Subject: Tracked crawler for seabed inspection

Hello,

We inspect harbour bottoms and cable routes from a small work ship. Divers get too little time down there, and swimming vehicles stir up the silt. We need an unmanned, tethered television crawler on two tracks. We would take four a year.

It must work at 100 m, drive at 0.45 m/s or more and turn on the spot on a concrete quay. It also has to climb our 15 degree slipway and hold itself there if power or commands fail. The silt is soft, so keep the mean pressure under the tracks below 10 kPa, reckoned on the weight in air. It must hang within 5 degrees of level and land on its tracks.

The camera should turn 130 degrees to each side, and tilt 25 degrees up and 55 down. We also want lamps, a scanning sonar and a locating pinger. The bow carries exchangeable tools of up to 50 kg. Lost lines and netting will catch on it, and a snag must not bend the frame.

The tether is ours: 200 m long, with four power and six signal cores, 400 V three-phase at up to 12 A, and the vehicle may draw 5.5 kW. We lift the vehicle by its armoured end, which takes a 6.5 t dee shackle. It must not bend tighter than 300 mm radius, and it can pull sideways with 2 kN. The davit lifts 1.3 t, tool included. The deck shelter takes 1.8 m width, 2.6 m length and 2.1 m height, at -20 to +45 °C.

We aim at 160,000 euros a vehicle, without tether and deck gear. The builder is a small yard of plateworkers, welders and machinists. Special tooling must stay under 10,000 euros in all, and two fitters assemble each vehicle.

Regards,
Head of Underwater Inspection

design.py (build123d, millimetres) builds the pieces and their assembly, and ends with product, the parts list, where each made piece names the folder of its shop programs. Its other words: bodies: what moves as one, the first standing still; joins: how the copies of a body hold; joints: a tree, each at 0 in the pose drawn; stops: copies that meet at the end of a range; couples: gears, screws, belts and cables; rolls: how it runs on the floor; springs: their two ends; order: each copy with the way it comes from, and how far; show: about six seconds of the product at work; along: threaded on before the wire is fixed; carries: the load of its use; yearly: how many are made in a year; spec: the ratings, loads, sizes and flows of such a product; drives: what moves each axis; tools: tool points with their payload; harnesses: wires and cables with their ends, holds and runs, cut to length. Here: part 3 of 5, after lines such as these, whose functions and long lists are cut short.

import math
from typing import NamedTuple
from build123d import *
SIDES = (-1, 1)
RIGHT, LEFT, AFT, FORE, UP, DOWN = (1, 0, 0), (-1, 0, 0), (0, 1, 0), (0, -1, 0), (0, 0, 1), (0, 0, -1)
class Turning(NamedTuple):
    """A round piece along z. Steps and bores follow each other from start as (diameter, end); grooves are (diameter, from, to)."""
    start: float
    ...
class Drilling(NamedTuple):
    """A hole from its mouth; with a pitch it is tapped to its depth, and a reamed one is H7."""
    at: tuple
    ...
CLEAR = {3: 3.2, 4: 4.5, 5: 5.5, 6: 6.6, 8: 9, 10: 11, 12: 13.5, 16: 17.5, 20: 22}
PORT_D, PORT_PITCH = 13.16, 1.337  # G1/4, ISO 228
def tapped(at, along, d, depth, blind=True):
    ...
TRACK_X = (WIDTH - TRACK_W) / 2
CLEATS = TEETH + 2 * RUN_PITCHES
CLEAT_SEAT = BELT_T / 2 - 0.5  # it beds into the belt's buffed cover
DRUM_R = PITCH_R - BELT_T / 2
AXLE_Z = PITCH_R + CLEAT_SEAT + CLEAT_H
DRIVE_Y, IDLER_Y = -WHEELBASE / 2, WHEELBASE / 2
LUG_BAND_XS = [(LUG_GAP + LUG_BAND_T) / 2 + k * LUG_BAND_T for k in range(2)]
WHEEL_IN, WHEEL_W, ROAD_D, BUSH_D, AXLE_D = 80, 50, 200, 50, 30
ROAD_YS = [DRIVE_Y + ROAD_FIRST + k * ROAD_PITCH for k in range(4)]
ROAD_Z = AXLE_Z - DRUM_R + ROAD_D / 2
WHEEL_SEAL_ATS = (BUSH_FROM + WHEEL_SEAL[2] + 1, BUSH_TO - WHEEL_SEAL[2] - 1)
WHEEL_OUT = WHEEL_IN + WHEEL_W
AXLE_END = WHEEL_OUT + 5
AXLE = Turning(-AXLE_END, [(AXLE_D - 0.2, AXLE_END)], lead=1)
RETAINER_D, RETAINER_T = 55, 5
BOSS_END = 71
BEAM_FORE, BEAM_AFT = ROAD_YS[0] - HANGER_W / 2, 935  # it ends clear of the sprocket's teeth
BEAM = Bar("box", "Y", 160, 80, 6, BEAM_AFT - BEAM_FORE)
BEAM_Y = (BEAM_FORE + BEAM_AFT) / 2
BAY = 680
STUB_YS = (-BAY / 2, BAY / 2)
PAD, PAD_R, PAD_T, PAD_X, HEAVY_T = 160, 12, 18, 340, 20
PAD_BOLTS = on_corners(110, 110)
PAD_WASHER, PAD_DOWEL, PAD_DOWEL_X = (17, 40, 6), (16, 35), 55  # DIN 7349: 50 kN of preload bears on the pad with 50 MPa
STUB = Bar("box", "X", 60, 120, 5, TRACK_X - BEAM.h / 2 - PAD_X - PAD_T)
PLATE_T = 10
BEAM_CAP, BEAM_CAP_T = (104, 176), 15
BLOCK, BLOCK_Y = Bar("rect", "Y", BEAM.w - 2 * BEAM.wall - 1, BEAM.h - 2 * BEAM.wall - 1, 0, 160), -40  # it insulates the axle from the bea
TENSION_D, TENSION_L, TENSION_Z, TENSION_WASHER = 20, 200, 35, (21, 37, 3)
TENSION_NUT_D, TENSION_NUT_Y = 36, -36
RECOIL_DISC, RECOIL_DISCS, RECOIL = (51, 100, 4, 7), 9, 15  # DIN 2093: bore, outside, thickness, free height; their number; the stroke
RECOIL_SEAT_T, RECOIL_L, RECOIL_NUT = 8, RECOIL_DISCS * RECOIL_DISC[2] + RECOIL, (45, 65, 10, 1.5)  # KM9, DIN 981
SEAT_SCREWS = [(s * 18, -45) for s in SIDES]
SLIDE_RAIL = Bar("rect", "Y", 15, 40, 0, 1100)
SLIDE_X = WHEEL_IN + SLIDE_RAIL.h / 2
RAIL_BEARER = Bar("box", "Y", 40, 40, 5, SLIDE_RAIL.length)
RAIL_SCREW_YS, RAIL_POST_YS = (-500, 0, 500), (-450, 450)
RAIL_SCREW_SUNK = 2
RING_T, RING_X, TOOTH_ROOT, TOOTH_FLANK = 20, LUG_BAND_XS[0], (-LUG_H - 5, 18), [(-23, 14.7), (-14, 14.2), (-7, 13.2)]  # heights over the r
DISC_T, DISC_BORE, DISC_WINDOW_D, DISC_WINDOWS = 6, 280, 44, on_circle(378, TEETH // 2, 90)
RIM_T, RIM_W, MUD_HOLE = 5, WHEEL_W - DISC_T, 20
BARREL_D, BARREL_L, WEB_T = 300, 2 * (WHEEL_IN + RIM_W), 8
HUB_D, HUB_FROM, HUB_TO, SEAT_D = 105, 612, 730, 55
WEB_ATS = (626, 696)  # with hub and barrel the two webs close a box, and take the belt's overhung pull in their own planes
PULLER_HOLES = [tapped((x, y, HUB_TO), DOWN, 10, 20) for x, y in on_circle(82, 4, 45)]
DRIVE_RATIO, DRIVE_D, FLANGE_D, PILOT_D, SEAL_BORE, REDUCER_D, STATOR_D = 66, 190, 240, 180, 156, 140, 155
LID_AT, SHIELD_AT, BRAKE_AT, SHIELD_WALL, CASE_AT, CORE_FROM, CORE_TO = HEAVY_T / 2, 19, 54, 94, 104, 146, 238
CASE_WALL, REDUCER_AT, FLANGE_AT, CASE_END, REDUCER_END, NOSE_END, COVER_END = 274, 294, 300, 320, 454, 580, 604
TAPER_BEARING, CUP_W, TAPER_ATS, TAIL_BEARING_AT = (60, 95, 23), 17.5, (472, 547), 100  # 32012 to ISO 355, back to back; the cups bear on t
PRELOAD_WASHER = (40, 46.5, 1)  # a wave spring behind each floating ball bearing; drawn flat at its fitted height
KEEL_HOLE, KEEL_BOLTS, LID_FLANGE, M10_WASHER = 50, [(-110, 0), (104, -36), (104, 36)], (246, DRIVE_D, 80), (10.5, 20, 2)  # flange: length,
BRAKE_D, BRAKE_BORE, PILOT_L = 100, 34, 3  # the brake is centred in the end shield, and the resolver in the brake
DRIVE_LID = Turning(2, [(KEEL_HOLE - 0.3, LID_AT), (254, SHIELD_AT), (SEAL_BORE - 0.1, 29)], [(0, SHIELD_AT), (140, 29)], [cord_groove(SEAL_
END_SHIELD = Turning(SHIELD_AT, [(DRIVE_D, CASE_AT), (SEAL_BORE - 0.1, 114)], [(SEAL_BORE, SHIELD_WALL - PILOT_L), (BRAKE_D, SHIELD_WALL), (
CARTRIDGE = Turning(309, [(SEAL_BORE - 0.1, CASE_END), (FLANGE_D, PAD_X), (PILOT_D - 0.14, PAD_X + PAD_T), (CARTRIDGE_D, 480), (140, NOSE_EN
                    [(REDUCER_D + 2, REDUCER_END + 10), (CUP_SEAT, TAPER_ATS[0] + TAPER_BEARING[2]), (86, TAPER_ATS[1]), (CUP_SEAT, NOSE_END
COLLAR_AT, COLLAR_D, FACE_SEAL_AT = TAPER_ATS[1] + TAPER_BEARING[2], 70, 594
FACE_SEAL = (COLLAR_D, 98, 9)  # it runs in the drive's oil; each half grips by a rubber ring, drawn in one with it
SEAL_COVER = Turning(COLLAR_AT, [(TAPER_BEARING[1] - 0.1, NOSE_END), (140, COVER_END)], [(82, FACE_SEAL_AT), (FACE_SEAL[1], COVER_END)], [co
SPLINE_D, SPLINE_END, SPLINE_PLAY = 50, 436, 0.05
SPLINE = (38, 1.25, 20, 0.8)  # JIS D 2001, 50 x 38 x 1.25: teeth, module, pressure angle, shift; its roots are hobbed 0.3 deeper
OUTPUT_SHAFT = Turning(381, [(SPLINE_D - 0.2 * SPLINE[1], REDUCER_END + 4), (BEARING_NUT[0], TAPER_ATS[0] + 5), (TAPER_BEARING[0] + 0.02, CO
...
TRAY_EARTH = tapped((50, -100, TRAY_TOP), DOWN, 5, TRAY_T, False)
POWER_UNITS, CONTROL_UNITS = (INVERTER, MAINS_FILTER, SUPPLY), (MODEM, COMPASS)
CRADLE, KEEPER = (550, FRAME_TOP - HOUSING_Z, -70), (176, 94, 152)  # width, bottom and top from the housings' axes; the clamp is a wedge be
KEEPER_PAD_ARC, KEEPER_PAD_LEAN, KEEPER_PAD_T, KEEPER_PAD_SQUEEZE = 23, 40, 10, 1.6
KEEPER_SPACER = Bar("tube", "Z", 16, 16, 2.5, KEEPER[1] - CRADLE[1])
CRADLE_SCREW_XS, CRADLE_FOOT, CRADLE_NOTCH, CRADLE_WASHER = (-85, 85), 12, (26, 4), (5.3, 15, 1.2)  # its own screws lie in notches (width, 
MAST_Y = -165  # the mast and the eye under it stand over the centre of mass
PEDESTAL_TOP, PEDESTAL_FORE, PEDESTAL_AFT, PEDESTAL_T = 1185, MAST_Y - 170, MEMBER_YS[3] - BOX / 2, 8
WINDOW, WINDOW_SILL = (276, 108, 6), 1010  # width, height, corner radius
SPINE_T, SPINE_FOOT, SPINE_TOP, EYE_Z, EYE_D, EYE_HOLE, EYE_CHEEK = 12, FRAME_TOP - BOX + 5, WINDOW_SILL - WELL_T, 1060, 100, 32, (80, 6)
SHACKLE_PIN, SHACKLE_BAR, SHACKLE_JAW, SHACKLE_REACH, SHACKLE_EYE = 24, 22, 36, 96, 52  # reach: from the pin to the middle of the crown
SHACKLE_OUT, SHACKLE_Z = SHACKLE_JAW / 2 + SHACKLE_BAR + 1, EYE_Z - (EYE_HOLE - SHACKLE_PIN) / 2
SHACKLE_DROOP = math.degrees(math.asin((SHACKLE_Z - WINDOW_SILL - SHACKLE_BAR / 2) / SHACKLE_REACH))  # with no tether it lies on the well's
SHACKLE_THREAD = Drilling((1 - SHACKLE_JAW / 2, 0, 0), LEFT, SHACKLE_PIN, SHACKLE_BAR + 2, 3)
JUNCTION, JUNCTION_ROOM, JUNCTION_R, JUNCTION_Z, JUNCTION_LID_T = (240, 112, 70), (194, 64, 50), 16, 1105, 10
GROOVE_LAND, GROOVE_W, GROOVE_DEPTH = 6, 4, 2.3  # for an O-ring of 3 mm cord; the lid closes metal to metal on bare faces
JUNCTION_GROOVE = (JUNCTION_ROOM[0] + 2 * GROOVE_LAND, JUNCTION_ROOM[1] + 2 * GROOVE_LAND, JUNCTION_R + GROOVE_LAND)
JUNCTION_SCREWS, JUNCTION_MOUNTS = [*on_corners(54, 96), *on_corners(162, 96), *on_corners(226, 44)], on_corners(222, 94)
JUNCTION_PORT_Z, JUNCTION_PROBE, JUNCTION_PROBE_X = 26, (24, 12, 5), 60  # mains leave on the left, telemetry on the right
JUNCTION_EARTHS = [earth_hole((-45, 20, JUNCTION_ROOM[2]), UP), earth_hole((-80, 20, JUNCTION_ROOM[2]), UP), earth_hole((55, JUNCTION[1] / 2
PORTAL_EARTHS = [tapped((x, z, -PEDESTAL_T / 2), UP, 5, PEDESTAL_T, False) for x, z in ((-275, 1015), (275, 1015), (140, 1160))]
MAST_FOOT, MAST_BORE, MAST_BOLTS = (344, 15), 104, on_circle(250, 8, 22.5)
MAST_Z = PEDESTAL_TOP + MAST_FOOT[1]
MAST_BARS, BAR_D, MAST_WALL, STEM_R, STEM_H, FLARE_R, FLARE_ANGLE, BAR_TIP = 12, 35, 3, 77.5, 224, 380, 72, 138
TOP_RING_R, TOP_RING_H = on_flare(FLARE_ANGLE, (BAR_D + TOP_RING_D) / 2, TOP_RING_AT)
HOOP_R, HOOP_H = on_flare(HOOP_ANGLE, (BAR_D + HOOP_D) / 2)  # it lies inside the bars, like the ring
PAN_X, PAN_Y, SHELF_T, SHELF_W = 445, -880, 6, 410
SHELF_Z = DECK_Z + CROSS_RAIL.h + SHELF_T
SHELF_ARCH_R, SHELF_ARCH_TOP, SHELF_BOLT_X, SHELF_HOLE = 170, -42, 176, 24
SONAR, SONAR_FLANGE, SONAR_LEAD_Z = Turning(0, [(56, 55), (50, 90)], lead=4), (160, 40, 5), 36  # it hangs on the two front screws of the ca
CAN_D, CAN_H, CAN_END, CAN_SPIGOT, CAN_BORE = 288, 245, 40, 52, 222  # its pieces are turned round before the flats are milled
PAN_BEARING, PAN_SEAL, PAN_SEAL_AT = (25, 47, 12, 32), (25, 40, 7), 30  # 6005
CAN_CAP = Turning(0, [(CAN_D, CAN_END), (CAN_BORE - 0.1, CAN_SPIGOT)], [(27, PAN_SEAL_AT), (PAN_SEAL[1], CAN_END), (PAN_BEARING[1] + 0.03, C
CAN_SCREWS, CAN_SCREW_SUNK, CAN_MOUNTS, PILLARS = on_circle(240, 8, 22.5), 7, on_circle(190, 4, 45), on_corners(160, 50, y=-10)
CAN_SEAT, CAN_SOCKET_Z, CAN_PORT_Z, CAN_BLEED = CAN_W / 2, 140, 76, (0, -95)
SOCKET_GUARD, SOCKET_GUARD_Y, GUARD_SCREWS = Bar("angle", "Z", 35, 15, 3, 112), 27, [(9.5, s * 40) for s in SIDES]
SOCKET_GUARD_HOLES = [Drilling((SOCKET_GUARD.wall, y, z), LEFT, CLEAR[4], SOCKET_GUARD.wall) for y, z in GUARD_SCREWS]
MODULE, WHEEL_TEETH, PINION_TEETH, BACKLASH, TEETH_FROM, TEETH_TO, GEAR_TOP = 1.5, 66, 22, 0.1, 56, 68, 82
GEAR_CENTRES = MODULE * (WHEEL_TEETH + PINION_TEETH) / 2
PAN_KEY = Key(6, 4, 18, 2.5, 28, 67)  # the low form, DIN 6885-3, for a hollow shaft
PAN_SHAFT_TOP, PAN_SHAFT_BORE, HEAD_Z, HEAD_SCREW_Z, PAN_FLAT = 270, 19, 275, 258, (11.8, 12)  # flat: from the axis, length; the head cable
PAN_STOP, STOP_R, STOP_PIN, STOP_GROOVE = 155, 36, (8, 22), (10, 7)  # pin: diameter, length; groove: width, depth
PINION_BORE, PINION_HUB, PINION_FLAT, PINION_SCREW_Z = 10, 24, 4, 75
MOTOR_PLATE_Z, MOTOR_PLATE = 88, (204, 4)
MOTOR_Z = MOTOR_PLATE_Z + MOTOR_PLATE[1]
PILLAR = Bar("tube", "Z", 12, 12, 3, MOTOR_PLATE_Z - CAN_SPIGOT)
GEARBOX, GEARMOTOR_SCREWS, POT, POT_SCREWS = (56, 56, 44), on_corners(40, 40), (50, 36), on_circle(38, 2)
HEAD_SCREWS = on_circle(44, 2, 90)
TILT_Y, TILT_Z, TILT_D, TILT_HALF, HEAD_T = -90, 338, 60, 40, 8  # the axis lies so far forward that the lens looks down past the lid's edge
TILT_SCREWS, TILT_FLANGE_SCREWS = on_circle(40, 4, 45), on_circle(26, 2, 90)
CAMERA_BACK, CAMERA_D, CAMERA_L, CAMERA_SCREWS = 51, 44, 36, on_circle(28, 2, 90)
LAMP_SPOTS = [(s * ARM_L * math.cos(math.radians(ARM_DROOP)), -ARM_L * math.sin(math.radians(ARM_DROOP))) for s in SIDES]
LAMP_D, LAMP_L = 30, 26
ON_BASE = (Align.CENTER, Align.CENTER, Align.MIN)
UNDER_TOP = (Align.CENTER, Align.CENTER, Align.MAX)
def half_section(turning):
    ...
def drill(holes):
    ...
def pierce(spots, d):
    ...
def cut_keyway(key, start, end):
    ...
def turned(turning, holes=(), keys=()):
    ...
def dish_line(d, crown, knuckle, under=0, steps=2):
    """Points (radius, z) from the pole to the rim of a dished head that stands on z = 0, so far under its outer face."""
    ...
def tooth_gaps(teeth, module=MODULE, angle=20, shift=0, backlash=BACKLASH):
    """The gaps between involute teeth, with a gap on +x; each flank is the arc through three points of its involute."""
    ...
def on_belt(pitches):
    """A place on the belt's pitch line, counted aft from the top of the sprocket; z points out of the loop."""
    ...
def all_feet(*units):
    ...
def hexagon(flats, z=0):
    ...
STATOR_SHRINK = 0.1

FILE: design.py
STATOR = Turning(CORE_FROM - 24, [(144, CORE_FROM), (STATOR_D + STATOR_SHRINK, CORE_TO), (144, CORE_TO + 24)], [(104, CORE_FROM), (98, CORE_TO), (104, CORE_TO + 24)], lead=1)
STATOR_GROOVE = (12, 5.5)  # two oil ways along the back of the core
ROTOR_CORE = Turning(CORE_FROM - 10, [(92, CORE_FROM), (97.2, CORE_TO), (92, CORE_TO + 10)], [(60, CORE_FROM), (ROTOR_SEAT_D, CORE_TO), (60, CORE_TO + 10)])
CARRIER_AT = 340
REDUCER_RING = Turning(REDUCER_AT, [(REDUCER_D - 0.04, REDUCER_END)], [(38, CARRIER_AT - 0.5), (112, REDUCER_END - 12), (80.2, REDUCER_END)], lead=1)
REDUCER_CARRIER = Turning(CARRIER_AT, [(111, REDUCER_END - 12.5), (80, REDUCER_END)], [(36.4, CARRIER_AT + 15.2), (0, OUTPUT_SHAFT.start - 2), (SPLINE_D - 2 * SPLINE[1], SPLINE_END), (SPLINE_D + 1, REDUCER_END)])
REDUCER_SUN = Turning(REDUCER_AT + 2, [(36, CARRIER_AT + 15)], [(ROTOR_END_D, ROTOR_SHAFT.steps[-1][1]), (0, CARRIER_AT + 15)])
REDUCER_HOLES = [*(Drilling((x, y, REDUCER_AT), UP, CLEAR[8], REDUCER_END - REDUCER_AT) for x, y in REDUCER_SCREWS), *(Drilling((x, y, REDUCER_AT), UP, DOWEL_D, DOWEL_SEAT) for x, y in REDUCER_DOWELS),
                 *(Drilling((0, s * REDUCER_D / 2, CARTRIDGE_PLUGS[1]), (0, -s, 0), 8, 15) for s in SIDES)]
BRAKE_BODY = Turning(BRAKE_AT, [(BRAKE_D - 0.04, SHIELD_WALL)], [(BRAKE_BORE, 81.8), (78, 89.2), (BRAKE_BORE, SHIELD_WALL)])
BRAKE_DISC = Turning(74, [(32, 82), (76, 89), (32, SHIELD_WALL - 1)], [(ROTOR_END_D, SHIELD_WALL - 1)])
BRAKE_HOLES = [*(Drilling((x, y, BRAKE_AT), UP, CLEAR[5], SHIELD_WALL - BRAKE_AT) for x, y in BRAKE_SCREWS), *(tapped((x, y, BRAKE_AT), UP, 4, 10) for x, y in RESOLVER_SCREWS)]
RESOLVER_D, RESOLVER_FLANGE_AT = 52, BRAKE_AT - 4
RESOLVER_STATOR = Turning(34, [(RESOLVER_D, RESOLVER_FLANGE_AT), (72, BRAKE_AT), (BRAKE_BORE - 0.02, BRAKE_AT + PILOT_L)], [(29, BRAKE_AT + PILOT_L)])
RESOLVER_HOLES = [Drilling((x, y, RESOLVER_FLANGE_AT), UP, CLEAR[4], 4) for x, y in RESOLVER_SCREWS]
RESOLVER_ROTOR = Turning(36, [(28, BRAKE_AT - 2)], [(RESOLVER_BORE, BRAKE_AT - 2)])
COMPENSATOR_R, COMPENSATOR_TOP = COMPENSATOR.steps[0][0] / 2, COMPENSATOR.steps[-1][1]
OIL_WAYS = [Vector(1, 0, 0).rotate(Axis.Z, turn) for turn in OIL_PORT_TURNS]
COMPENSATOR_HOLES = [*(tapped((x, y, 0), UP, 8, 19) for x, y in OIL_SCREWS), tapped((0, 0, COMPENSATOR_TOP), DOWN, 8, 22),
                     *(Drilling(tuple(way * COMPENSATOR_R + Vector(0, 0, OIL_PORT_Z)), tuple(-way), PORT_D, 14, PORT_PITCH) for way in OIL_WAYS)]
OIL_VALVE_HOLES = [Drilling((0, 0, OIL_VALVE_L), DOWN, PORT_D, FITTING_TAIL + 3, PORT_PITCH)]
LEVEL_SOCKET = (0, COMPENSATOR_R + SMALL_SOCKET.mouth, OIL_PORT_Z)
SONAR_FEET = [(x, 0) for x, _ in CAN_MOUNTS[2:]]
GEARMOTOR_HOLES = [tapped((x, y, 0), UP, 5, 11) for x, y in GEARMOTOR_SCREWS]
POT_HOLES = [tapped((x, y, 0), UP, 4, 10) for x, y in POT_SCREWS]
TILT_CASE = Turning(-TILT_HALF, [(TILT_D, TILT_HALF - 3)], [(0, 15.9), (50.2, 22.1), (40.1, TILT_HALF - 3)], lead=1)
TILT_OUTPUT = Turning(16, [(50, 22), (40, TILT_HALF)])
TILT_CASE_HOLES = [tapped((x, y, -TILT_HALF), UP, 5, 11) for x, y in TILT_SCREWS]
TILT_OUTPUT_HOLES = [tapped((x, y, TILT_HALF), DOWN, 5, 11) for x, y in TILT_FLANGE_SCREWS]
CABLE_BUSH = Turning(-SHELF_T - 2, [(SHELF_HOLE + 8, -SHELF_T), (SHELF_HOLE + 0.4, -0.2)], [(9, -0.2)])  # slit; it goes round the threaded cable and keeps it off the metal edges
WORM_HOUSING, CAMERA_OUTLET = (12 - TILT_Y, 24, 28), 45  # it reaches aft over the pan axis, where the head cable enters it
CAMERA_HOLES = [tapped((x, y, 0), UP, 4, 11) for x, y in CAMERA_SCREWS]
LAMP_HOLES = [tapped((0, 0, 0), UP, 4, 10)]
PINGER_STUD = 16


def make_keyed(turning, key, start, end):
    with BuildPart() as piece:
        revolve(half_section(turning), Axis.Z)
        cut_keyway(key, start, end)
    return piece.part


def make_motor_stator():
    width, depth = STATOR_GROOVE
    with BuildPart() as piece:
        revolve(half_section(STATOR), Axis.Z)
        with BuildSketch(Plane.XY.offset(CORE_FROM)):
            with PolarLocations((STATOR_D + STATOR_SHRINK) / 2, 2, 90):
                Rectangle(2 * depth, width)
        extrude(amount=CORE_TO - CORE_FROM, mode=Mode.SUBTRACT)
    return piece.part


def make_reducer_carrier():
    gaps = tooth_gaps(*SPLINE, 0)
    with BuildPart() as piece:
        revolve(half_section(REDUCER_CARRIER), Axis.Z)
        with BuildSketch(Plane.XY.offset(OUTPUT_SHAFT.start - 1)):
            Circle(SPLINE_D / 2)
            add(gaps, mode=Mode.SUBTRACT)
        extrude(amount=REDUCER_END - OUTPUT_SHAFT.start, mode=Mode.SUBTRACT)
    return piece.part


def make_socket(socket):
    with BuildPart() as piece:
        Cylinder(socket.thread / 2, SOCKET_TAIL, align=UNDER_TOP)
        Cylinder(socket.flange / 2, 2, align=ON_BASE)
        extrude(hexagon(0.85 * socket.flange, 2), 4)
        Cylinder(socket.barrel / 2, socket.mouth, align=ON_BASE)
    return piece.part


def make_hose_fitting():
    with BuildPart() as piece:
        Cylinder(PORT_D / 2, FITTING_TAIL, align=UNDER_TOP)
        extrude(hexagon(17), 8)
        Cylinder(FITTING.barrel / 2, FITTING.mouth, align=ON_BASE)
        Hole(2.5)
    return piece.part


def make_compensator():
    with BuildPart() as piece:
        revolve(half_section(COMPENSATOR), Axis.Z)
        with BuildSketch(Plane(LEVEL_SOCKET, z_dir=FORE)):
            Circle(SMALL_SOCKET.barrel / 2)
        extrude(amount=SMALL_SOCKET.mouth + 1)
        drill(COMPENSATOR_HOLES)
    return piece.part


def make_oil_valve():
    with BuildPart() as piece:
        Cylinder(PORT_D / 2, FITTING_TAIL, align=UNDER_TOP)
        extrude(hexagon(FITTING.flange), OIL_VALVE_L)
        Hole(2.5)
        drill(OIL_VALVE_HOLES)
    return piece.part


def make_fill_coupling():
    with BuildPart() as piece:
        revolve(half_section(Turning(-FITTING_TAIL, [(PORT_D, 0), (FITTING.barrel, 32)], grooves=[(11, 18, 22)])), Axis.Z)
        extrude(hexagon(17), 8)
    return piece.part


def make_port_plug(port=FITTING):
    with BuildPart() as piece:
        Cylinder(port.thread / 2, FITTING_TAIL, align=UNDER_TOP)
        Cylinder(port.flange / 2, PLUG_HEAD, align=ON_BASE)
        extrude(hexagon(6, PLUG_HEAD), -PLUG_HEAD, mode=Mode.SUBTRACT)
    return piece.part


def unit_holes(unit):
    return [tapped((x, y, 0), UP, 4, 9, False) for x, y in unit.feet()]


def make_unit(unit):
    with BuildPart() as piece:
        Box(unit.w, unit.length, unit.h, align=ON_BASE)
        chamfer(piece.edges().group_by(Axis.Z)[-1], 1.5)
        drill(unit_holes(unit))
    return piece.part


def make_leak_probe():
    with BuildPart() as piece:
        revolve(half_section(Turning(BILGE_GAP - HOUSING_BORE / 2 - TRAY_TOP, [(6, -TRAY_T - 1), (8, 0)])), Axis.Z)
        extrude(hexagon(13), PROBE_HEAD)
    return piece.part


def make_spring_plunger():
    with BuildPart() as piece:
        Cylinder(4, PLUNGER_NOSE, align=ON_BASE)
        fillet(piece.edges().filter_by(GeomType.CIRCLE).sort_by(Axis.Z)[-1], 3.5)
        Cylinder(PLUNGER_D / 2, PLUNGER_L, align=UNDER_TOP)
    return piece.part


def make_junction_probe():
    with BuildPart() as piece:
        Box(*JUNCTION_PROBE, align=ON_BASE)
    return piece.part


def make_junction_o_ring():
    with BuildSketch() as track:
        RectangleRounded(*JUNCTION_GROOVE)
    with BuildPart() as piece:
        with BuildSketch(Plane.XZ):
            with Locations((JUNCTION_GROOVE[0] / 2, 0)):
                Circle(1.5)
        sweep(path=track.wire())
    return piece.part


def make_board_spacer():
    flats, height, stud = BOARD_SPACER
    with BuildPart() as piece:
        extrude(hexagon(flats), height)
        Cylinder(1.5, stud, align=UNDER_TOP)
        drill([tapped((0, 0, height), DOWN, 3, 7, False)])
    return piece.part


def make_pinger():
    with BuildPart() as piece:
        Cylinder(PINGER_D / 2, PINGER_H, align=ON_BASE)
        fillet(piece.edges().filter_by(GeomType.CIRCLE).sort_by(Axis.Z)[-1], 26)
        fillet(piece.edges().filter_by(GeomType.CIRCLE).sort_by(Axis.Z)[0], 14)
        Cylinder(4, PINGER_STUD, align=UNDER_TOP)
    return piece.part


def make_sonar():
    with BuildPart() as piece:
        revolve(half_section(SONAR), Axis.Z)
        with BuildSketch():
            SlotOverall(*SONAR_FLANGE[:2])
            pierce(SONAR_FEET, CLEAR[8])
        extrude(amount=SONAR_FLANGE[2])
    return piece.part


def make_shackle():
    leg = (SHACKLE_JAW + SHACKLE_BAR) / 2
    with BuildPart() as piece:
        with BuildLine():
            crown = CenterArc((0, leg - SHACKLE_REACH), leg, 180, 180)
            Line((-leg, 0), crown @ 0)
            Line(crown @ 1, (leg, 0))
        with BuildSketch(Plane.XZ):
            with Locations((-leg, 0)):
                Circle(SHACKLE_BAR / 2)
        sweep()
        with Locations((-leg, 0), (leg, 0)):
            Cylinder(SHACKLE_EYE / 2, SHACKLE_THREAD.depth, rotation=(0, 90, 0))
        drill([Drilling((SHACKLE_OUT, 0, 0), LEFT, SHACKLE_PIN, 2 * SHACKLE_OUT)])
    return piece.part


def make_shackle_pin():
    """Its head is cross-drilled for a spike and a mousing wire."""
    return turned(Turning(-2 * SHACKLE_OUT, [(SHACKLE_PIN, 0), (34, 6), (SHACKLE_PIN, 26)], lead=1), [Drilling((SHACKLE_PIN / 2, 0, 16), LEFT, 8, SHACKLE_PIN)])


def cut_shaft_room():
    """The pilot of a gearmotor or potentiometer, and the room of its shaft."""
    Cylinder(10, MOTOR_PLATE[1], align=UNDER_TOP)
    revolve(half_section(Turning(-MOTOR_PLATE[1], [(PINION_BORE + 0.04, 9.9), (16.2, 16.1)], lead=0)), Axis.Z, mode=Mode.SUBTRACT)


def make_pan_gearmotor():
    with BuildPart() as piece:
        Box(*GEARBOX, align=ON_BASE)
        fillet(piece.edges().filter_by(Axis.Z), 6)
        with BuildSketch(Plane.YZ):
            with Locations((-20, 26)):
                Circle(17)
        extrude(amount=82)
        cut_shaft_room()
        drill(GEARMOTOR_HOLES)
    return piece.part


def make_pan_potentiometer():
    with BuildPart() as piece:
        Cylinder(POT[0] / 2, POT[1], align=ON_BASE)
        cut_shaft_room()
        drill(POT_HOLES)
    return piece.part


def make_unit_shaft():
    with BuildPart() as piece:
        revolve(half_section(Turning(TEETH_FROM - MOTOR_Z, [(PINION_BORE - 0.02, 10), (16, 16)])), Axis.Z)
        with Locations((PINION_FLAT, 0, GEAR_TOP - MOTOR_Z)):
            Box(PINION_BORE, PINION_BORE, GEAR_TOP - TEETH_FROM, align=(Align.MIN, Align.CENTER, Align.MAX), mode=Mode.SUBTRACT)
    return piece.part


def make_tilt_actuator():
    with BuildPart() as piece:
        revolve(half_section(TILT_CASE), Axis.Z)
        Box(*WORM_HOUSING, align=(Align.MIN, Align.CENTER, Align.CENTER))
        drill(TILT_CASE_HOLES)
    return piece.part


def make_camera():
    return turned(Turning(0, [(CAMERA_D, CAMERA_L)], [(0, CAMERA_L - 3), (32, CAMERA_L)], lead=1.5), CAMERA_HOLES)


def make_lamp():
    return turned(Turning(0, [(LAMP_D, LAMP_L)], [(0, LAMP_L - 2), (22, LAMP_L)], lead=1), LAMP_HOLES)


# ==== Where each copy lies

def facing(at, way, x=None):
    """A place whose z points the given way. Across the vehicle its x points aft; along it, its y points up."""
    return Plane(at, x or (AFT if way[0] else (-way[1], 0, 0) if way[1] else RIGHT), way).location


def each(frames, *places):
    return [frame * place for frame in frames for place in places or [Pos()]]


def spots(points, z, down=False):
    return [Pos(x, y, z) * (OVER if down else Pos()) for x, y in points]


def level(*heights):
    return [Pos(0, 0, z) for z in heights]


def keyed(*keys):
    return [Pos(key.floor, 0, key.z) for key in keys]


def grooved(*turnings):
    return level(*((start + end) / 2 for turning in turnings for _, start, end in turning.grooves))


def mouths(frame, holes):
    """The places of screws in these holes of a piece."""
    return [frame * Plane(hole.at, z_dir=-Vector(hole.along)).location for hole in holes]


def paired(x, y, z):
    return [Pos(s * x, y, z) for s in SIDES]


OVER, ABOUT, MIRROR = Rot(180, 0, 0), Rot(0, 0, 180), {-1: Rot(0, 180, 0), 1: Pos()}
TRACKS = paired(TRACK_X, 0, AXLE_Z)
DRIVES = [facing((0, DRIVE_Y, AXLE_Z), (s, 0, 0)) for s in SIDES]
STATIONS = [*((y, ROAD_Z - AXLE_Z) for y in ROAD_YS), (IDLER_Y, 0)]
WHEELS = each(TRACKS, *(facing((0, y, z), (s, 0, 0)) for y, z in STATIONS for s in SIDES))
BUSHES = each(WHEELS, Pos(0, 0, WHEEL_OUT) * OVER)
IDLERS = each(TRACKS, *(facing((0, IDLER_Y, 0), (s, 0, 0)) for s in SIDES))
RECOILS = each(TRACKS, facing((0, BEAM_AFT + BEAM_CAP_T, TENSION_Z), AFT))
RECOIL_SEATS = each(TRACKS, facing((0, BEAM_AFT + BEAM_CAP_T, 0), AFT))
PADS = [facing((s * PAD_X, y, AXLE_Z), (s, 0, 0)) for s in SIDES for y in STUB_YS]
ANODES = [facing((s * x, y, z), (s, 0, 0)) for s in SIDES for x, z in ((TRACK_X + BEAM.h / 2, AXLE_Z), (RAIL_X + BOX / 2, CROSS_BEAM_TOP + POST.length / 2 + POST_HOLES[-1].at[2])) for y in STUB_YS]
TOOL_PINS = [facing((s * RAIL_X, -UPRIGHT_Y, TOOL_CHEEK_Z + z), (s, 0, 0)) for s in SIDES for z in TOOL_PIN_ZS]
TINE_PIN_AT, SHEAR_PIN_AT = (facing((0, TOOL_Y, TOOL_FOOT + z), RIGHT) for z in (TINE_PIN_Z, SHEAR_PIN_Z))
BOW_STRIP_AT = Pos(BOW_STRIP_X, -FRAME_END - UPRIGHT.h - BOW_STRIP.h / 2, LOW_TOP - LOW_MEMBER.h / 2)
OIL_Z = LOW_TOP + OIL_TRAY[2]
OIL = Pos(0, OIL_Y, OIL_Z)
OIL_PORTS = [OIL * facing(tuple(way * COMPENSATOR_R + Vector(0, 0, OIL_PORT_Z)), tuple(way), UP) for way in OIL_WAYS]
BLEEDS, DRAINS = ([facing((s * z, DRIVE_Y, AXLE_Z + way[2] * (radius - SPOT_DEPTH)), way) for s in SIDES for radius, z in (SHIELD_PLUGS, CARTRIDGE_PLUGS)] for way in (UP, DOWN))
OIL_COVER_POLE = COMPENSATOR_TOP + 0.4 + OIL_COVER_T
FLOATS = paired(FLOAT_X, FLOAT_Y, FLOAT_Z)

TRAYS = paired(HOUSING_X, CLOSURE_Y, HOUSING_Z)
CLOSURES = each(TRAYS, facing((0, 0, 0), AFT))
BOARD_Z = TRAY_TOP + BOARD_SPACER[1]
BOARD_FEET = [frame * foot for frame, board in zip(TRAYS, (BRAKE_BOARD, CONTROL_BOARD)) for foot in spots(all_feet(board), TRAY_TOP)]
JUNCTION_AT = facing((0, PEDESTAL_AFT + PEDESTAL_T + JUNCTION[2], JUNCTION_Z), FORE)
PORTAL_AT, MAST = facing((0, PEDESTAL_AFT + PEDESTAL_T / 2, 0), FORE), Pos(0, MAST_Y, MAST_Z)
HEAT_BRIDGES = each(TRAYS[:1], *(facing((0, y, 0), AFT) for y in HEAT_BRIDGE_YS))
EARTHS = {**dict(zip(("inlet", "filter", "chassis", "tray"), mouths(CLOSURES[0], CLOSURE_EARTHS) + mouths(TRAYS[0], [TRAY_EARTH]))),
          **dict(zip(("tether", "outlet", "box"), mouths(JUNCTION_AT, JUNCTION_EARTHS))),
          **dict(zip(("left housing", "right housing"), each(CLOSURES, *mouths(Pos(), [TUBE_EARTH])))),
          **dict(zip(("left housing to frame", "right housing to frame", "box to frame"), mouths(PORTAL_AT, PORTAL_EARTHS)))}
PAN = Pos(PAN_X, PAN_Y, SHELF_Z)
CAN_ENDS = [PAN, PAN * Pos(0, 0, CAN_H) * OVER]
GUARD_AT = PAN * ABOUT * Pos(CAN_SEAT, SOCKET_GUARD_Y, CAN_SOCKET_Z) * OVER
PAN_BEARINGS = [CAN_ENDS[0] * Pos(0, 0, CAN_END), CAN_ENDS[1] * Pos(0, 0, CAN_END + PRELOAD_WASHER[2])]
PINIONS = [PAN * Pos(0, s * GEAR_CENTRES, 0) * Rot(0, 0, 90 * s) for s in (1, -1)]
GEARMOTOR_AT, POT_AT = PAN * Pos(0, GEAR_CENTRES, MOTOR_Z), PAN * Pos(0, -GEAR_CENTRES, MOTOR_Z)
TILT = PAN * Pos(0, TILT_Y, TILT_Z)
TILT_AXIS, CAMERA_AT = TILT * facing((0, 0, 0), RIGHT), TILT * facing((0, -CAMERA_BACK, 0), FORE)
SHELF_BOLTS = [facing((PAN_X + s * SHELF_BOLT_X, END_BAR.w / 2 - END_BAR.wall - UPRIGHT_Y, END_BAR_Z), FORE) for s in SIDES]
BALLAST_BOLTS = [(s * RAIL_X, y) for y in BALLAST_YS for s in SIDES]
KEEPER_TOP = HOUSING_Z + KEEPER[2]
CHOCKS = [facing((0, y, HOUSING_Z), FORE) for y in CHOCK_YS]
CRADLE_FEET = spots([(x, y) for y in CHOCK_YS for x in CRADLE_SCREW_XS], FRAME_TOP + CRADLE_FOOT)
LARGE_SEATS, SMALL_SEATS = (each(TRAYS, *(facing((x, CLOSURE_T, z), AFT) for x, z in ports)) for ports in (LARGE_PORTS, SMALL_PORTS))

PLACES = {
    # Frame
    "Cross beam": [Pos(0, y, AXLE_Z) for y in STUB_YS],
    "Frame pad": each(PADS, Pos(0, 0, -PAD_T / 2)),
    "Post": [Pos(s * RAIL_X, y, CROSS_BEAM_TOP + POST.length / 2) * Rot(0, 0, 90 - 90 * s) for s in SIDES for y in STUB_YS],
    "Bow rail": paired(RAIL_X, -BAY, LOW_TOP - BOX / 2),
    "Middle rail": paired(RAIL_X, 0, LOW_TOP - BOX / 2),
    "Stern rail": paired(RAIL_X, BAY, LOW_TOP - BOX / 2),
    "Top rail": paired(RAIL_X, 0, FRAME_TOP - BOX / 2),
    "Cross member": [Pos(0, y, FRAME_TOP - BOX / 2) for y in MEMBER_YS],
    "Upright": [Pos(s * RAIL_X, end * UPRIGHT_Y, UPRIGHT_Z) for s in SIDES for end in SIDES],
    "Low member": each([Pos(), ABOUT], Pos(0, -FRAME_END - UPRIGHT.h, LOW_TOP - LOW_MEMBER.h)),
    "Bow strip": [BOW_STRIP_AT],
    "Strip screw": mouths(BOW_STRIP_AT, BOW_STRIP_HOLES),
    "End bar": each([Pos(), ABOUT], Pos(0, -UPRIGHT_Y, END_BAR_Z)),
    "Bow plate": [Pos(0, BOW_PLATE[2] + (BOW_PLATE[1] - END_BAR.w) / 2 - UPRIGHT_Y, FRAME_TOP + END_BAR.h)],
    "Keel": [facing((0, DRIVE_Y, AXLE_Z), RIGHT)],
    "Cable tray": level(CROSS_BEAM_TOP + CABLE_TRAY[2] / 2),
    "Tie plate": [*(Pos(TIE_X, y + TIE_REACH, FRAME_TOP - BOX) * OVER for y in MEMBER_YS[:4]),
                  *(facing((x, MEMBER_YS[4] - BOX / 2, FRAME_TOP - BOX / 2 - TIE_REACH), FORE) for x in (-TIE_X, TIE_PLATE[0] + 2 - TIE_X)),
                  *each(paired(*HOSE_TIE, LOW_TOP - BOX), OVER), facing((RAIL_X - BOX / 2, CAN_HOSE_TIE_Y, FRAME_TOP - BOX / 2 + TIE_REACH), LEFT)],
    "Outrigger": [facing((0, y, 0), (0, -s, 0)) for s in SIDES for y in OUTRIGGER_YS],
    "Side guard": [ABOUT, Pos()],
    "Cross rail": [Pos(0, MEMBER_YS[0], DECK_Z + CROSS_RAIL.h / 2)],
    "Deck": [Pos(s * DECK_X, DECK_Y, DECK_Z + DECK[2] / 2) * MIRROR[s] for s in SIDES],
    "Lifting spine": [facing((0, 0, 0), RIGHT)],
    "Eye cheek": [facing((s * (SPINE_T + EYE_CHEEK[1]) / 2, MAST_Y, EYE_Z), RIGHT) for s in SIDES],
    "Pedestal front": [facing((0, PEDESTAL_FORE - PEDESTAL_T / 2, 0), FORE)],
    "Window well": [Pos(0, MAST_Y, WINDOW_SILL)],
    "Pedestal portal": [PORTAL_AT],
    "Pedestal cowl": [Pos(0, MAST_Y, 0)],
    "Ballast bar": [Pos(0, y, LOW_TOP + (layer + 0.5) * BALLAST.h) for layer in range(2) for y in BALLAST_YS],
    "Ballast bolt": spots(BALLAST_BOLTS, LOW_TOP - BOX_WALL, True),
    "Ballast nut": spots(BALLAST_BOLTS, LOW_TOP + 2 * BALLAST.h),
    "Anode": ANODES,
    "Housing anode": each(CLOSURES, Pos(*CLOSURE_ANODE, CLOSURE_T)),
    "Anode screw": each(ANODES, Pos(0, 0, ANODE[1])),
    "Housing anode screw": each(CLOSURES, Pos(*CLOSURE_ANODE, CLOSURE_T + ANODE[1])),
    # Tool mount, compensator and pinger
    "Tool beam": [Pos(0, TOOL_Y, TOOL_Z)],
    "Tool cheek": [facing((s * RAIL_X + k * (CHEEK_OUT - TOOL_T / 2), -UPRIGHT_Y, TOOL_CHEEK_Z), RIGHT) for s in SIDES for k in SIDES],
    "Tool pad": [facing((s * RAIL_X, TOOL_Y - (TOOL_BEAM.w + TOOL_T) / 2, TOOL_Z), FORE) for s in SIDES],
    "Tool tine": [facing((0, TOOL_Y, TOOL_FOOT), FORE)],
    "Tine cheek": [facing((s * (TINE_OUT - TOOL_T / 2), TOOL_Y, TOOL_FOOT), RIGHT) for s in SIDES],
    "Tine nose": [facing((0, TOOL_Y + NOSE_Y, TOOL_FOOT + NOSE_H / 2), FORE)],
    "Tool pin": TOOL_PINS,
    "Tine pin": [TINE_PIN_AT],
    "Shear pin": [SHEAR_PIN_AT],
    "Pin clip": [*each(TOOL_PINS, Pos(0, 0, PIN_CLIP_AT)), TINE_PIN_AT * Pos(0, 0, TINE_CLIP_AT)],
    "Shear pin clip": [SHEAR_PIN_AT * Pos(0, 0, SHEAR_CLIP_AT)],
    "Oil tray": [Pos(0, OIL_TRAY_Y, LOW_TOP + OIL_TRAY[2] / 2)],
    "Oil tray bolt": each([Pos(0, OIL_TRAY_Y, 0)], *spots(OIL_TRAY_BOLTS, OIL_Z)),
    "Compensator": [OIL],
    "Compensator cover": [OIL * Pos(0, 0, OIL_COVER_POLE - dish_line(OIL_COVER_D, OIL_COVER_CROWN, OIL_COVER_KNUCKLE)[0][1])],
    "Compensator screw": each([OIL], *spots(OIL_SCREWS, -OIL_TRAY[2], True), Pos(0, 0, OIL_COVER_POLE)),
    "Hose fitting": [*each(OIL_PORTS[:-1], Pos(0, 0, OIL_VALVE_L)), *each(DRIVES, facing((DRIVE_SEAT, 0, OIL_PORT_AT), RIGHT)), PAN * facing((-CAN_SEAT, 0, CAN_PORT_Z), LEFT)],
    "Burst valve": OIL_PORTS[:-1],
    "Fill coupling": OIL_PORTS[-1:],
    "Bleed plug": [*BLEEDS, CAN_ENDS[1] * Pos(*CAN_BLEED, PLUG_HEAD) * OVER],
    "Drain plug": DRAINS,
    "Pinger post": [Pos(0, PINGER_Y, OIL_Z)],
    "Pinger screw": spots([(0, PINGER_Y)], LOW_TOP, True),
    "Pinger": [Pos(0, PINGER_Y, OIL_Z + PINGER_POST.steps[0][1])],
    # Track frames and wheels
    "Track beam": [Pos(s * TRACK_X, BEAM_Y, AXLE_Z) * MIRROR[s] for s in SIDES],
    "Beam stub": [Pos(s * (PAD_X + PAD_T + STUB.length / 2), y, AXLE_Z) for s in SIDES for y in STUB_YS],
    "Beam cap": each(TRACKS, facing((0, BEAM_AFT + BEAM_CAP_T / 2, 0), AFT)),
    "Track pad": each(PADS[1::2], Pos(0, 0, PAD_T / 2) * OVER),
    "Drive plate": each(DRIVES, Pos(0, 0, PAD_X + PAD_T / 2)),
    "Wheel hanger": each(TRACKS, *(facing((s * (BEAM.h + PLATE_T) / 2, y, z), RIGHT) for y, z in STATIONS[:-1] for s in SIDES)),
    "Axle boss": each(TRACKS, *(facing((0, y, z), RIGHT) for y, z in STATIONS[:-1])),
    "Rail post": each(TRACKS, *(facing((0, y, BEAM.w / 2), FORE) for y in RAIL_POST_YS)),
    "Rail bearer": each(TRACKS, *paired(SLIDE_X, 0, DRUM_R - SLIDE_RAIL.w - RAIL_BEARER.w / 2)),
    "Slide rail": each(TRACKS, *paired(SLIDE_X, 0, DRUM_R - SLIDE_RAIL.w / 2)),
    "Rail screw": each(TRACKS, *spots([(s * SLIDE_X, y) for s in SIDES for y in RAIL_SCREW_YS], DRUM_R - RAIL_SCREW_SUNK)),
    "Pad bolt": each(PADS, *spots(PAD_BOLTS, -PAD_T - PAD_WASHER[2], True)),
    "Pad washer": each(each(PADS, *spots(PAD_BOLTS, 0)), Pos(0, 0, -PAD_T) * OVER, Pos(0, 0, PAD_T)),
    "Pad dowel": each(PADS, Pos(PAD_DOWEL_X, 0, -PAD_T)),
    "Pad nut": each(PADS, *spots(PAD_BOLTS, PAD_T + PAD_WASHER[2])),
    "Keel bolt": each(DRIVES[1:], *spots(KEEL_BOLTS, SHIELD_AT + M10_WASHER[2])),
    "Keel washer": each(DRIVES, *spots(KEEL_BOLTS, SHIELD_AT)),
    "Keel nut": each(DRIVES[:1], *spots(KEEL_BOLTS, SHIELD_AT + M10_WASHER[2])),
    "Axle": each(TRACKS, *(facing((0, y, z), RIGHT) for y, z in STATIONS[:-1])),
    "Idler axle": IDLERS[1::2],
    "Axle set screw": each(TRACKS, *(facing((0, y, z - AXLE.steps[0][0] / 2 - 12), DOWN) for y, z in STATIONS[:-1])),
    "Thrust washer": each(WHEELS, Pos(0, 0, BOSS_END)),
    "Wheel bush": BUSHES,
    "Wheel seal": each(BUSHES, Pos(0, 0, WHEEL_SEAL_ATS[1]), Pos(0, 0, WHEEL_SEAL_ATS[0]) * OVER),
    "Road wheel": each(TRACKS, *(facing((s * WHEEL_IN, y, z), (s, 0, 0)) for y, z in STATIONS[:-1] for s in SIDES)),
    "Idler wheel": each(IDLERS, Pos(0, 0, WHEEL_IN)),
    "Wheel retainer": each(WHEELS, Pos(0, 0, AXLE_END + RETAINER_T / 2)),
    "Retainer bolt": each(WHEELS, Pos(0, 0, AXLE_END + RETAINER_T)),
    "Idler spacer": IDLERS,
    "Tension block": each(TRACKS, Pos(0, IDLER_Y + BLOCK_Y, 0)),
    "Tension nut": each(TRACKS, facing((0, IDLER_Y + TENSION_NUT_Y, TENSION_Z), RIGHT)),
    "Recoil seat": RECOIL_SEATS,
    "Recoil sleeve": RECOILS,
    "Key guide": RECOILS,
    "Tension screw": each(RECOILS, Pos(0, 0, RECOIL_SEAT_T + TENSION_WASHER[2])),
    "Tension washer": each(RECOILS, Pos(0, 0, RECOIL_SEAT_T)),
    "Recoil spring": each(RECOILS, Pos(0, 0, RECOIL_SEAT_T)),
    "Recoil nut": each(RECOILS, OVER),
    "Seat screw": each(RECOIL_SEATS, *spots(SEAT_SCREWS, RECOIL_SEAT_T)),
    # Tracks
    "Belt strip": TRACKS,
    "Cleat": each(TRACKS, *(on_belt(k + 0.5) * Pos(0, 0, CLEAT_SEAT) for k in range(CLEATS))),
    "Lug band": each(TRACKS, *(Pos(s * x, 0, 0) for s in SIDES for x in LUG_BAND_XS)),
    # Sprockets
    "Sprocket hub": DRIVES,
    "Sprocket web": each(DRIVES, *level(*WEB_ATS)),
    "Sprocket barrel": each(DRIVES, Pos(0, 0, TRACK_X)),
    "Sprocket ring": each(DRIVES, *level(*(TRACK_X + s * RING_X for s in SIDES))),
    "Sprocket disc": each(DRIVES, *level(*(TRACK_X + s * (BARREL_L + DISC_T) / 2 for s in SIDES))),
    "Sprocket rim": each(DRIVES, *level(*(TRACK_X + s * (WHEEL_IN + RIM_W / 2) for s in SIDES))),
    "Sprocket key": each(each(DRIVES, Pos(), ABOUT), *keyed(SPROCKET_KEY)),
    "Sprocket nut": each(DRIVES, Pos(0, 0, HUB_TO)),
    "Puller hole screw": each(DRIVES, *mouths(Pos(), PULLER_HOLES)),
    # Drives
    "Motor case": DRIVES,
    "End shield": DRIVES,
    "Drive lid": DRIVES,
    "Bearing cartridge": DRIVES,
    "Seal cover": DRIVES,
    "Output shaft": DRIVES,
    "Rotor shaft": DRIVES,
    "Motor stator": DRIVES,
    "Motor rotor": DRIVES,
    "Reducer ring": DRIVES,
    "Reducer carrier": DRIVES,
    "Reducer sun": DRIVES,
    "Brake body": DRIVES,
    "Brake disc": DRIVES,
    "Resolver stator": DRIVES,
    "Resolver rotor": DRIVES,
    "Tail bearing inner": each(DRIVES, Pos(0, 0, TAIL_BEARING_AT)),
    "Tail bearing outer": each(DRIVES, Pos(0, 0, TAIL_BEARING_AT)),
    "Head bearing inner": each(DRIVES, Pos(0, 0, CASE_WALL)),
    "Head bearing outer": each(DRIVES, Pos(0, 0, CASE_WALL)),
    "Preload washer": [*each(DRIVES, Pos(0, 0, TAIL_BEARING_AT) * OVER), CAN_ENDS[1] * Pos(0, 0, CAN_END)],
    "Taper cone": each(DRIVES, Pos(0, 0, TAPER_ATS[0]), Pos(0, 0, COLLAR_AT) * OVER),
    "Taper cup": each(DRIVES, Pos(0, 0, TAPER_ATS[0]), Pos(0, 0, COLLAR_AT) * OVER),
    "Bearing nut": each(DRIVES, Pos(0, 0, TAPER_ATS[0]) * OVER),
    "Rotor key": each(DRIVES, *keyed(BRAKE_KEY, SUN_KEY)),
    "Face seal seat": each(DRIVES, Pos(0, 0, FACE_SEAL_AT)),
    "Face seal ring": each(DRIVES, Pos(0, 0, FACE_SEAL_AT + FACE_SEAL[2])),
    "Case O-ring": each(DRIVES, *grooved(DRIVE_LID, END_SHIELD, CARTRIDGE)),
    "Cover O-ring": each(DRIVES, *grooved(SEAL_COVER)),
    "Tie screw": each(DRIVES, *spots(TIE_SCREWS, LID_AT, True)),
    "Reducer screw": each(DRIVES, *spots(REDUCER_SCREWS, REDUCER_END)),
    "Reducer dowel": each(DRIVES, *spots(REDUCER_DOWELS, REDUCER_AT + DOWEL_SEAT - DOWEL_L)),
    "Case screw": each(DRIVES, *spots(FLANGE_SCREWS, FLANGE_AT, True)),
    "Drive screw": each(DRIVES, *spots(FLANGE_BOLTS, FLANGE_AT, True)),
    "Cover screw": each(DRIVES, *spots(COVER_SCREWS, COVER_END)),
    "Brake screw": each(DRIVES, *spots(BRAKE_SCREWS, BRAKE_AT, True)),
    "Resolver screw": each(DRIVES, *spots(RESOLVER_SCREWS, RESOLVER_FLANGE_AT, True)),
    "Motor socket": each(DRIVES, facing((DRIVE_SEAT, 0, POWER_SOCKET_AT), RIGHT)),
    "Resolver socket": each(DRIVES, facing((DRIVE_SEAT, 0, SIGNAL_SOCKET_AT), RIGHT)),
    # Floats
    "Float shell": each(FLOATS, facing((0, 0, 0), AFT)),
    "Float head": each(FLOATS, *(facing((0, s * FLOAT_L / 2, 0), (0, s, 0)) for s in SIDES)),
    "Float stiffener": each(FLOATS, *(facing((0, y, 0), AFT) for y in STIFFENER_YS)),
    "Float band": each(FLOATS, *(facing((0, s * FLOAT_L / 2, 0), AFT) for s in SIDES)),
    "Float liner": each(FLOATS, *(facing((0, y, 0), AFT) for y in STIFFENER_YS)),
    "Hood": FLOATS,
    "Saddle": each(FLOATS, OVER),
    "Hood bolt": each(FLOATS, *spots(HOOD_BOLTS, HOOD_T)),
    "Hood nut": each(FLOATS, *spots(HOOD_BOLTS, -HOOD_T, True)),
    "Saddle bolt": each(FLOATS, *spots(SADDLE_BOLTS, HOOD_T / 2 - HOOD_R)),
    "Saddle nut": each(FLOATS, *spots(SADDLE_BOLTS, DECK_Z - FLOAT_Z, True)),
    # Dry housings
    "Housing tube": CLOSURES,
    "Housing dome": each(CLOSURES, Pos(0, 0, -HOUSING_L) * OVER),
    "Closure": CLOSURES,
    "Closure O-ring": each(CLOSURES, *grooved(CLOSURE)),
    "Junction O-ring": [JUNCTION_AT * Pos(0, 0, GROOVE_DEPTH / 2)],
    "Closure screw": each(CLOSURES, *spots(CLOSURE_SCREWS, CLOSURE_T)),
    "Large socket": LARGE_SEATS[:-1],
    "Small socket": [*SMALL_SEATS[:4], *SMALL_SEATS[5:], CLOSURES[1] * Pos(*LEVEL_PORT, CLOSURE_T)],
    "Head socket": LARGE_SEATS[-1:],
    "Depth gauge": SMALL_SEATS[4:5],
    "Vacuum plug": each(CLOSURES, Pos(*VACUUM_PORT, CLOSURE_T)),
    "Blanking plug": [CLOSURES[0] * Pos(*LEVEL_PORT, CLOSURE_T)],
    "Junction plug": [JUNCTION_AT * Pos(0, 0, -JUNCTION_LID_T) * OVER],
    "Power tray": TRAYS[:1],
    "Heat bridge": HEAT_BRIDGES,
    "Gap pad": HEAT_BRIDGES,
    "Plunger post": each(TRAYS[:1], *spots(PLUNGER_SPOTS, TRAY_TOP)),
    "Earth screw": each(EARTHS.values(), Pos(0, 0, 1)),
    "Control tray": TRAYS[1:],
    "Tray screw": each(CLOSURES, *spots(TRAY_SCREWS, -TRAY_T, True)),
    "Post screw": each(TRAYS[:1], *spots(PLUNGER_SPOTS, TRAY_TOP - TRAY_T, True)),
    "Inverter": each(TRAYS[:1], *spots(INVERTER.places, TRAY_TOP)),
    "Mains filter": each(TRAYS[:1], *spots(MAINS_FILTER.places, TRAY_TOP)),
    "Power supply": each(TRAYS[:1], *spots(SUPPLY.places, TRAY_TOP)),
    "Modem": each(TRAYS[1:], *spots(MODEM.places, TRAY_TOP)),
    "Compass": each(TRAYS[1:], *spots(COMPASS.places, TRAY_TOP)),
    "Leak probe": each(TRAYS, *spots(PROBE_SPOTS, TRAY_TOP)),
    "Spring plunger": each(TRAYS[:1], *spots(PLUNGER_SPOTS, TRAY_TOP + PLUNGER_POST_H)),
    "Power unit screw": each(TRAYS[:1], *spots(all_feet(*POWER_UNITS), TRAY_TOP - TRAY_T, True)),
    "Control unit screw": each(TRAYS[1:], *spots(all_feet(*CONTROL_UNITS), TRAY_TOP - TRAY_T, True)),
    "Brake board": each(TRAYS[:1], *spots(BRAKE_BOARD.places, BOARD_Z)),
    "Control board": each(TRAYS[1:], *spots(CONTROL_BOARD.places, BOARD_Z)),
    "Board spacer": BOARD_FEET,
    "Board screw": each(BOARD_FEET, Pos(0, 0, BOARD_SPACER[1] + BRAKE_BOARD.h)),
    "Housing cradle": CHOCKS,
    "Housing clamp": CHOCKS,
    "Clamp pad": each(CHOCKS, *(Pos(s * HOUSING_X, 0, 0) * Rot(0, 0, 180 + s * KEEPER_PAD_LEAN) for s in SIDES)),
    "Clamp spacer": [Pos(0, y, FRAME_TOP + KEEPER_SPACER.length / 2) for y in CHOCK_YS],
    "Clamp rod": [Pos(0, y, KEEPER_TOP + 18) for y in CHOCK_YS],
    "Clamp washer": [Pos(0, y, KEEPER_TOP) for y in CHOCK_YS],
    "Clamp nut": [*(Pos(0, y, KEEPER_TOP + 2) for y in CHOCK_YS), *(Pos(0, y, FRAME_TOP - BOX_WALL) * OVER for y in CHOCK_YS)],
    "Cradle washer": CRADLE_FEET,
    "Cradle screw": each(CRADLE_FEET, Pos(0, 0, CRADLE_WASHER[2])),
    # Junction box and mast
    "Shackle": [Pos(0, MAST_Y, SHACKLE_Z) * Rot(SHACKLE_DROOP, 0, 0)],
    "Shackle pin": [facing((SHACKLE_OUT, MAST_Y, SHACKLE_Z), RIGHT)],
    "Junction box": [JUNCTION_AT],
    "Junction lid": [JUNCTION_AT * OVER],
    "Junction socket": [JUNCTION_AT * facing((s * (JUNCTION[0] / 2 - SPOT_DEPTH), 0, JUNCTION_PORT_Z), (s, 0, 0)) for s in SIDES],
    "Tether socket": [JUNCTION_AT * Pos(0, 0, JUNCTION[2])],
    "Junction probe": [JUNCTION_AT * facing((JUNCTION_PROBE_X, -JUNCTION_ROOM[1] / 2, JUNCTION_ROOM[2] / 2), AFT)],
    "Junction screw": each([JUNCTION_AT], *spots(JUNCTION_SCREWS, -JUNCTION_LID_T, True)),
    "Junction mount screw": each([JUNCTION_AT], *spots(JUNCTION_MOUNTS, 0, True)),
    "Mast foot": [MAST * Pos(0, 0, -MAST_FOOT[1])],
    "Mast bar": [MAST * Rot(0, 0, 360 * k / MAST_BARS) for k in range(MAST_BARS)],
    "Mast ring": each([MAST * ABOUT, MAST], Pos(0, 0, TOP_RING_H)),
    "Mast hoop": each([MAST * ABOUT, MAST], Pos(0, 0, HOOP_H)),
    "Mast gusset": [MAST * Rot(0, 0, 90 * k) * facing((STEM_R + BAR_D / 2, 0, 0), FORE) for k in range(4)],
    "Mast bolt": each([MAST], *spots(MAST_BOLTS, 0)),
    "Mast nut": each([MAST], *spots(MAST_BOLTS, -MAST_FOOT[1] - PEDESTAL_T, True)),
    # Camera unit
    "Camera shelf": [PAN],
    "Left cheek": [PAN],
    "Right cheek": [PAN],
    "Shelf bolt": SHELF_BOLTS,
    "Shelf nut": each(SHELF_BOLTS, Pos(0, 0, -END_BAR.wall - SHELF_T) * OVER),
    "Shelf screw": [Pos(PAN_X + s * SHELF_BOLT_X, MEMBER_YS[0], SHELF_Z) for s in SIDES],

    "Cable bush": [PAN, PAN * Pos(0, 0, HEAD_Z + HEAD_T - SHELF_T) * OVER],
    "Sonar": [PAN * Pos(0, CAN_MOUNTS[2][1], -SHELF_T) * OVER],
    "Sonar screw": each([PAN], *spots(CAN_MOUNTS[2:], -SHELF_T - SONAR_FLANGE[2], True)),
    "Can base": CAN_ENDS[:1],
    "Can lid": CAN_ENDS[1:],
    "Can tube": [PAN * ABOUT],
    "Socket guard": [GUARD_AT],
    "Can O-ring": each(CAN_ENDS, *grooved(CAN_CAP)),
    "Can screw": each(CAN_ENDS, *spots(CAN_SCREWS, CAN_SCREW_SUNK, True)),
    "Guard screw": mouths(GUARD_AT, SOCKET_GUARD_HOLES),
    "Can mount screw": each([PAN], *spots(CAN_MOUNTS[:2], -SHELF_T, True)),
    "Can socket": [PAN * facing((-CAN_SEAT, 0, CAN_SOCKET_Z), LEFT)],
    "Pan lip seal": each(CAN_ENDS, Pos(0, 0, PAN_SEAL_AT)),
    "Pan bearing inner": PAN_BEARINGS,
    "Pan bearing outer": PAN_BEARINGS,
    "Pan shaft": [PAN],
    "Pan key": each([PAN], *keyed(PAN_KEY)),
    "Pan stop pin": [PAN * Pos(-STOP_R, 0, TEETH_TO - STOP_PIN[1])],
    "Pan wheel": [PAN],
    "Pan pinion": PINIONS,
    "Pinion set screw": each(PINIONS, facing((PINION_FLAT + 8, 0, PINION_SCREW_Z), RIGHT)),
    "Pillar": each([PAN], *spots(PILLARS, CAN_SPIGOT + PILLAR.length / 2)),
    "Pillar screw": each([PAN], *spots(PILLARS, MOTOR_Z)),
    "Motor plate": [PAN * Pos(0, 0, MOTOR_PLATE_Z)],
    "Pan gearmotor": [GEARMOTOR_AT],
    "Gearmotor shaft": [GEARMOTOR_AT * Rot(0, 0, 90)],
    "Gearmotor screw": each([GEARMOTOR_AT], *spots(GEARMOTOR_SCREWS, -MOTOR_PLATE[1], True)),
    "Pan potentiometer": [POT_AT],
    "Potentiometer shaft": [POT_AT * Rot(0, 0, -90)],
    "Potentiometer screw": each([POT_AT], *spots(POT_SCREWS, -MOTOR_PLATE[1], True)),
    "Head hub": [PAN],
    "Hub set screw": [PAN * facing((PAN_FLAT[0] + 12, 0, HEAD_SCREW_Z), RIGHT)],
    "Head bracket": [PAN],
    "Head screw": each([PAN], *spots(HEAD_SCREWS, HEAD_Z + HEAD_T)),
    "Tilt actuator": [TILT_AXIS],
    "Tilt output": [TILT_AXIS],
    "Actuator screw": each([TILT_AXIS], *spots(TILT_SCREWS, -TILT_HALF - HEAD_T, True)),
    "Tilt bracket": [TILT],
    "Tilt screw": each([TILT_AXIS], *spots(TILT_FLANGE_SCREWS, TILT_HALF + HEAD_T)),
    "Lamp arm": [CAMERA_AT * Pos(0, 0, -HEAD_T)],
    "Camera": [CAMERA_AT],
    "Camera screw": each([CAMERA_AT], *spots(CAMERA_SCREWS, -2 * HEAD_T, True)),
    "Lamp": each([CAMERA_AT], *spots(LAMP_SPOTS, 0)),
    "Lamp screw": each([CAMERA_AT], *spots(LAMP_SPOTS, -HEAD_T, True)),
}

# ==== Materials, finishes and what is bought

AL, AL_SHEET, STEEL, INOX, BRONZE, POM = "aluminium 6061-T6", "aluminium 5052-H32", "structural steel S355", "stainless steel 316", "phosphor bronze", "acetal (POM)"
WHITE, PALE, GREY, ORANGE, BROWN = "#dcded6 paint", "#c2cdc9 paint", "#bcc2c6 paint", "#d2690f paint", "#6e4a34 paint"
DARK, BLACK, BLUE, TEAL = "#141f33 paint", "#11181f paint", "#2b5f80 paint", "#23565e paint"
MOTOR = "frameless induction motor 400 V 2.2 kW, 1420 rpm, 14.8 Nm, for oil"
REDUCER = "three-stage planetary reducer 66:1, 900 Nm, 1500 Nm peak, splined output 50 x 38 x 1.25, for a common oil bath"
BRAKE = "spring-applied brake 24 V 20 W, 20 Nm, for oil"
RESOLVER = "frameless resolver size 21"
TAPER = "taper roller bearing 32012, 60x95x23"
SILT_SEAL = "metal face seal 70x98x18"
DISC_STACK = f"stack of {RECOIL_DISCS} stainless disc springs 100x51x4, {RECOIL_DISCS * RECOIL_DISC[3]} free, 14 kN at {RECOIL_L}"
GEARMOTOR = "brushless self-locking worm gear motor 24 V 15 W, 7.5 Nm, 11 Nm peak, 7.5 rpm, two-wire reversing, potted and vented for oil at 16 bar"
POTENTIOMETER = "contactless magnetic four-turn potentiometer 5 V, output 0.5 to 4.5 V, no end stops, potted and vented for oil at 16 bar"
ACTUATOR = "oil-filled worm rotary actuator 24 V 15 W, 20 Nm, 30 Nm peak, with potentiometer, limit switches and camera outlet, for 100 m depth"


def made(folder, material, finish):
    return {"folder": folder, "material": material, "finish": finish}


def bought(name, grams, finish="steel", holes=(), stud=None):
    """A bought unit with its tapped holes, and its stud as (diameter, pitch, length)."""
    threads = [{"male": False, "d": h.d, "pitch": h.pitch, "from": h.at, "to": Vector(h.at) + Vector(h.along) * h.depth} for h in holes if h.pitch]
    if stud:
        threads.append({"male": True, "d": stud[0], "pitch": stud[1], "from": (0, 0, 0), "to": (0, 0, -stud[2])})
    return {"bought": name, "grams": grams, "finish": finish, "threads": threads}


def stainless(name):
    return {"bought": name, "material": INOX, "finish": "stainless steel"}


def nitrile(name):
    return {"bought": name, "material": "rubber NBR", "finish": "black rubber"}


def bulkhead(name, socket, grams):
    # Metal-shell connectors with an O-ring under the flange; each cable's screen is clamped all round in its plugs and earthed by the shells.
    return bought(f"{name}, for 100 m depth", grams, "stainless steel", stud=(socket.thread, socket.pitch, SOCKET_TAIL))


def shaft_nut(name, thread, outside, width, pitch):
    return bought(f"self-locking shaft nut {name} A4", 150, "stainless steel", [Drilling((0, 0, 0), UP, thread, width, pitch)])


def parallel_key(key):
    return stainless(f"parallel key DIN 6885 A {key.w}x{key.h}x{key.length}")


PIECES = {
    "Cross beam": made("cross_beam", AL, WHITE),
    "Post": made("post", AL, WHITE),
    "Bow rail": made("bow_rail", AL, WHITE),
    "Middle rail": made("middle_rail", AL, WHITE),
    "Stern rail": made("stern_rail", AL, WHITE),
    "Top rail": made("top_rail", AL, WHITE),
    "Cross member": made("cross_member", AL, WHITE),
    "Upright": made("upright", AL, WHITE),
    "Low member": made("low_member", AL, WHITE),
    "Bow strip": made("bow_strip", "HDPE", "#23565e plastic"),
    "End bar": made("end_bar", AL, WHITE),
    "Bow plate": made("bow_plate", AL, WHITE),
    "Keel": made("keel", AL, WHITE),
    "Outrigger": made("outrigger", AL, WHITE),
    "Side guard": made("side_guard", AL, WHITE),
    "Cross rail": made("cross_rail", AL, WHITE),
    "Lifting spine": made("lifting_spine", AL, BLACK),
    "Eye cheek": made("eye_cheek", AL, BLACK),
    "Frame pad": made("pad", AL, WHITE),
    "Track pad": made("pad", AL, WHITE),
    "Cable tray": made("cable_tray", AL_SHEET, WHITE),
    "Tie plate": made("tie_plate", AL_SHEET, WHITE),
    "Deck": made("deck", AL_SHEET, WHITE),
    "Pedestal front": made("pedestal_front", AL_SHEET, WHITE),
    "Window well": made("window_well", AL_SHEET, BLACK),
    "Pedestal portal": made("pedestal_portal", AL_SHEET, WHITE),
    "Pedestal cowl": made("pedestal_cowl", AL_SHEET, WHITE),
    "Ballast bar": made("ballast_bar", STEEL, DARK),
    "Tool beam": made("tool_beam", STEEL, DARK),
    "Tool cheek": made("tool_cheek", STEEL, DARK),
    "Tool pad": made("tool_pad", STEEL, DARK),
    "Tool tine": made("tool_tine", STEEL, DARK),
    "Tine cheek": made("tine_cheek", STEEL, DARK),
    "Tine nose": made("tine_nose", STEEL, DARK),
    "Oil tray": made("oil_tray", AL_SHEET, TEAL),
    "Compensator cover": made("compensator_cover", AL_SHEET, BLUE),
    "Pinger post": made("pinger_post", POM, "black plastic"),
    "Track beam": made("track_beam", AL, WHITE),
    "Beam stub": made("beam_stub", AL, WHITE),
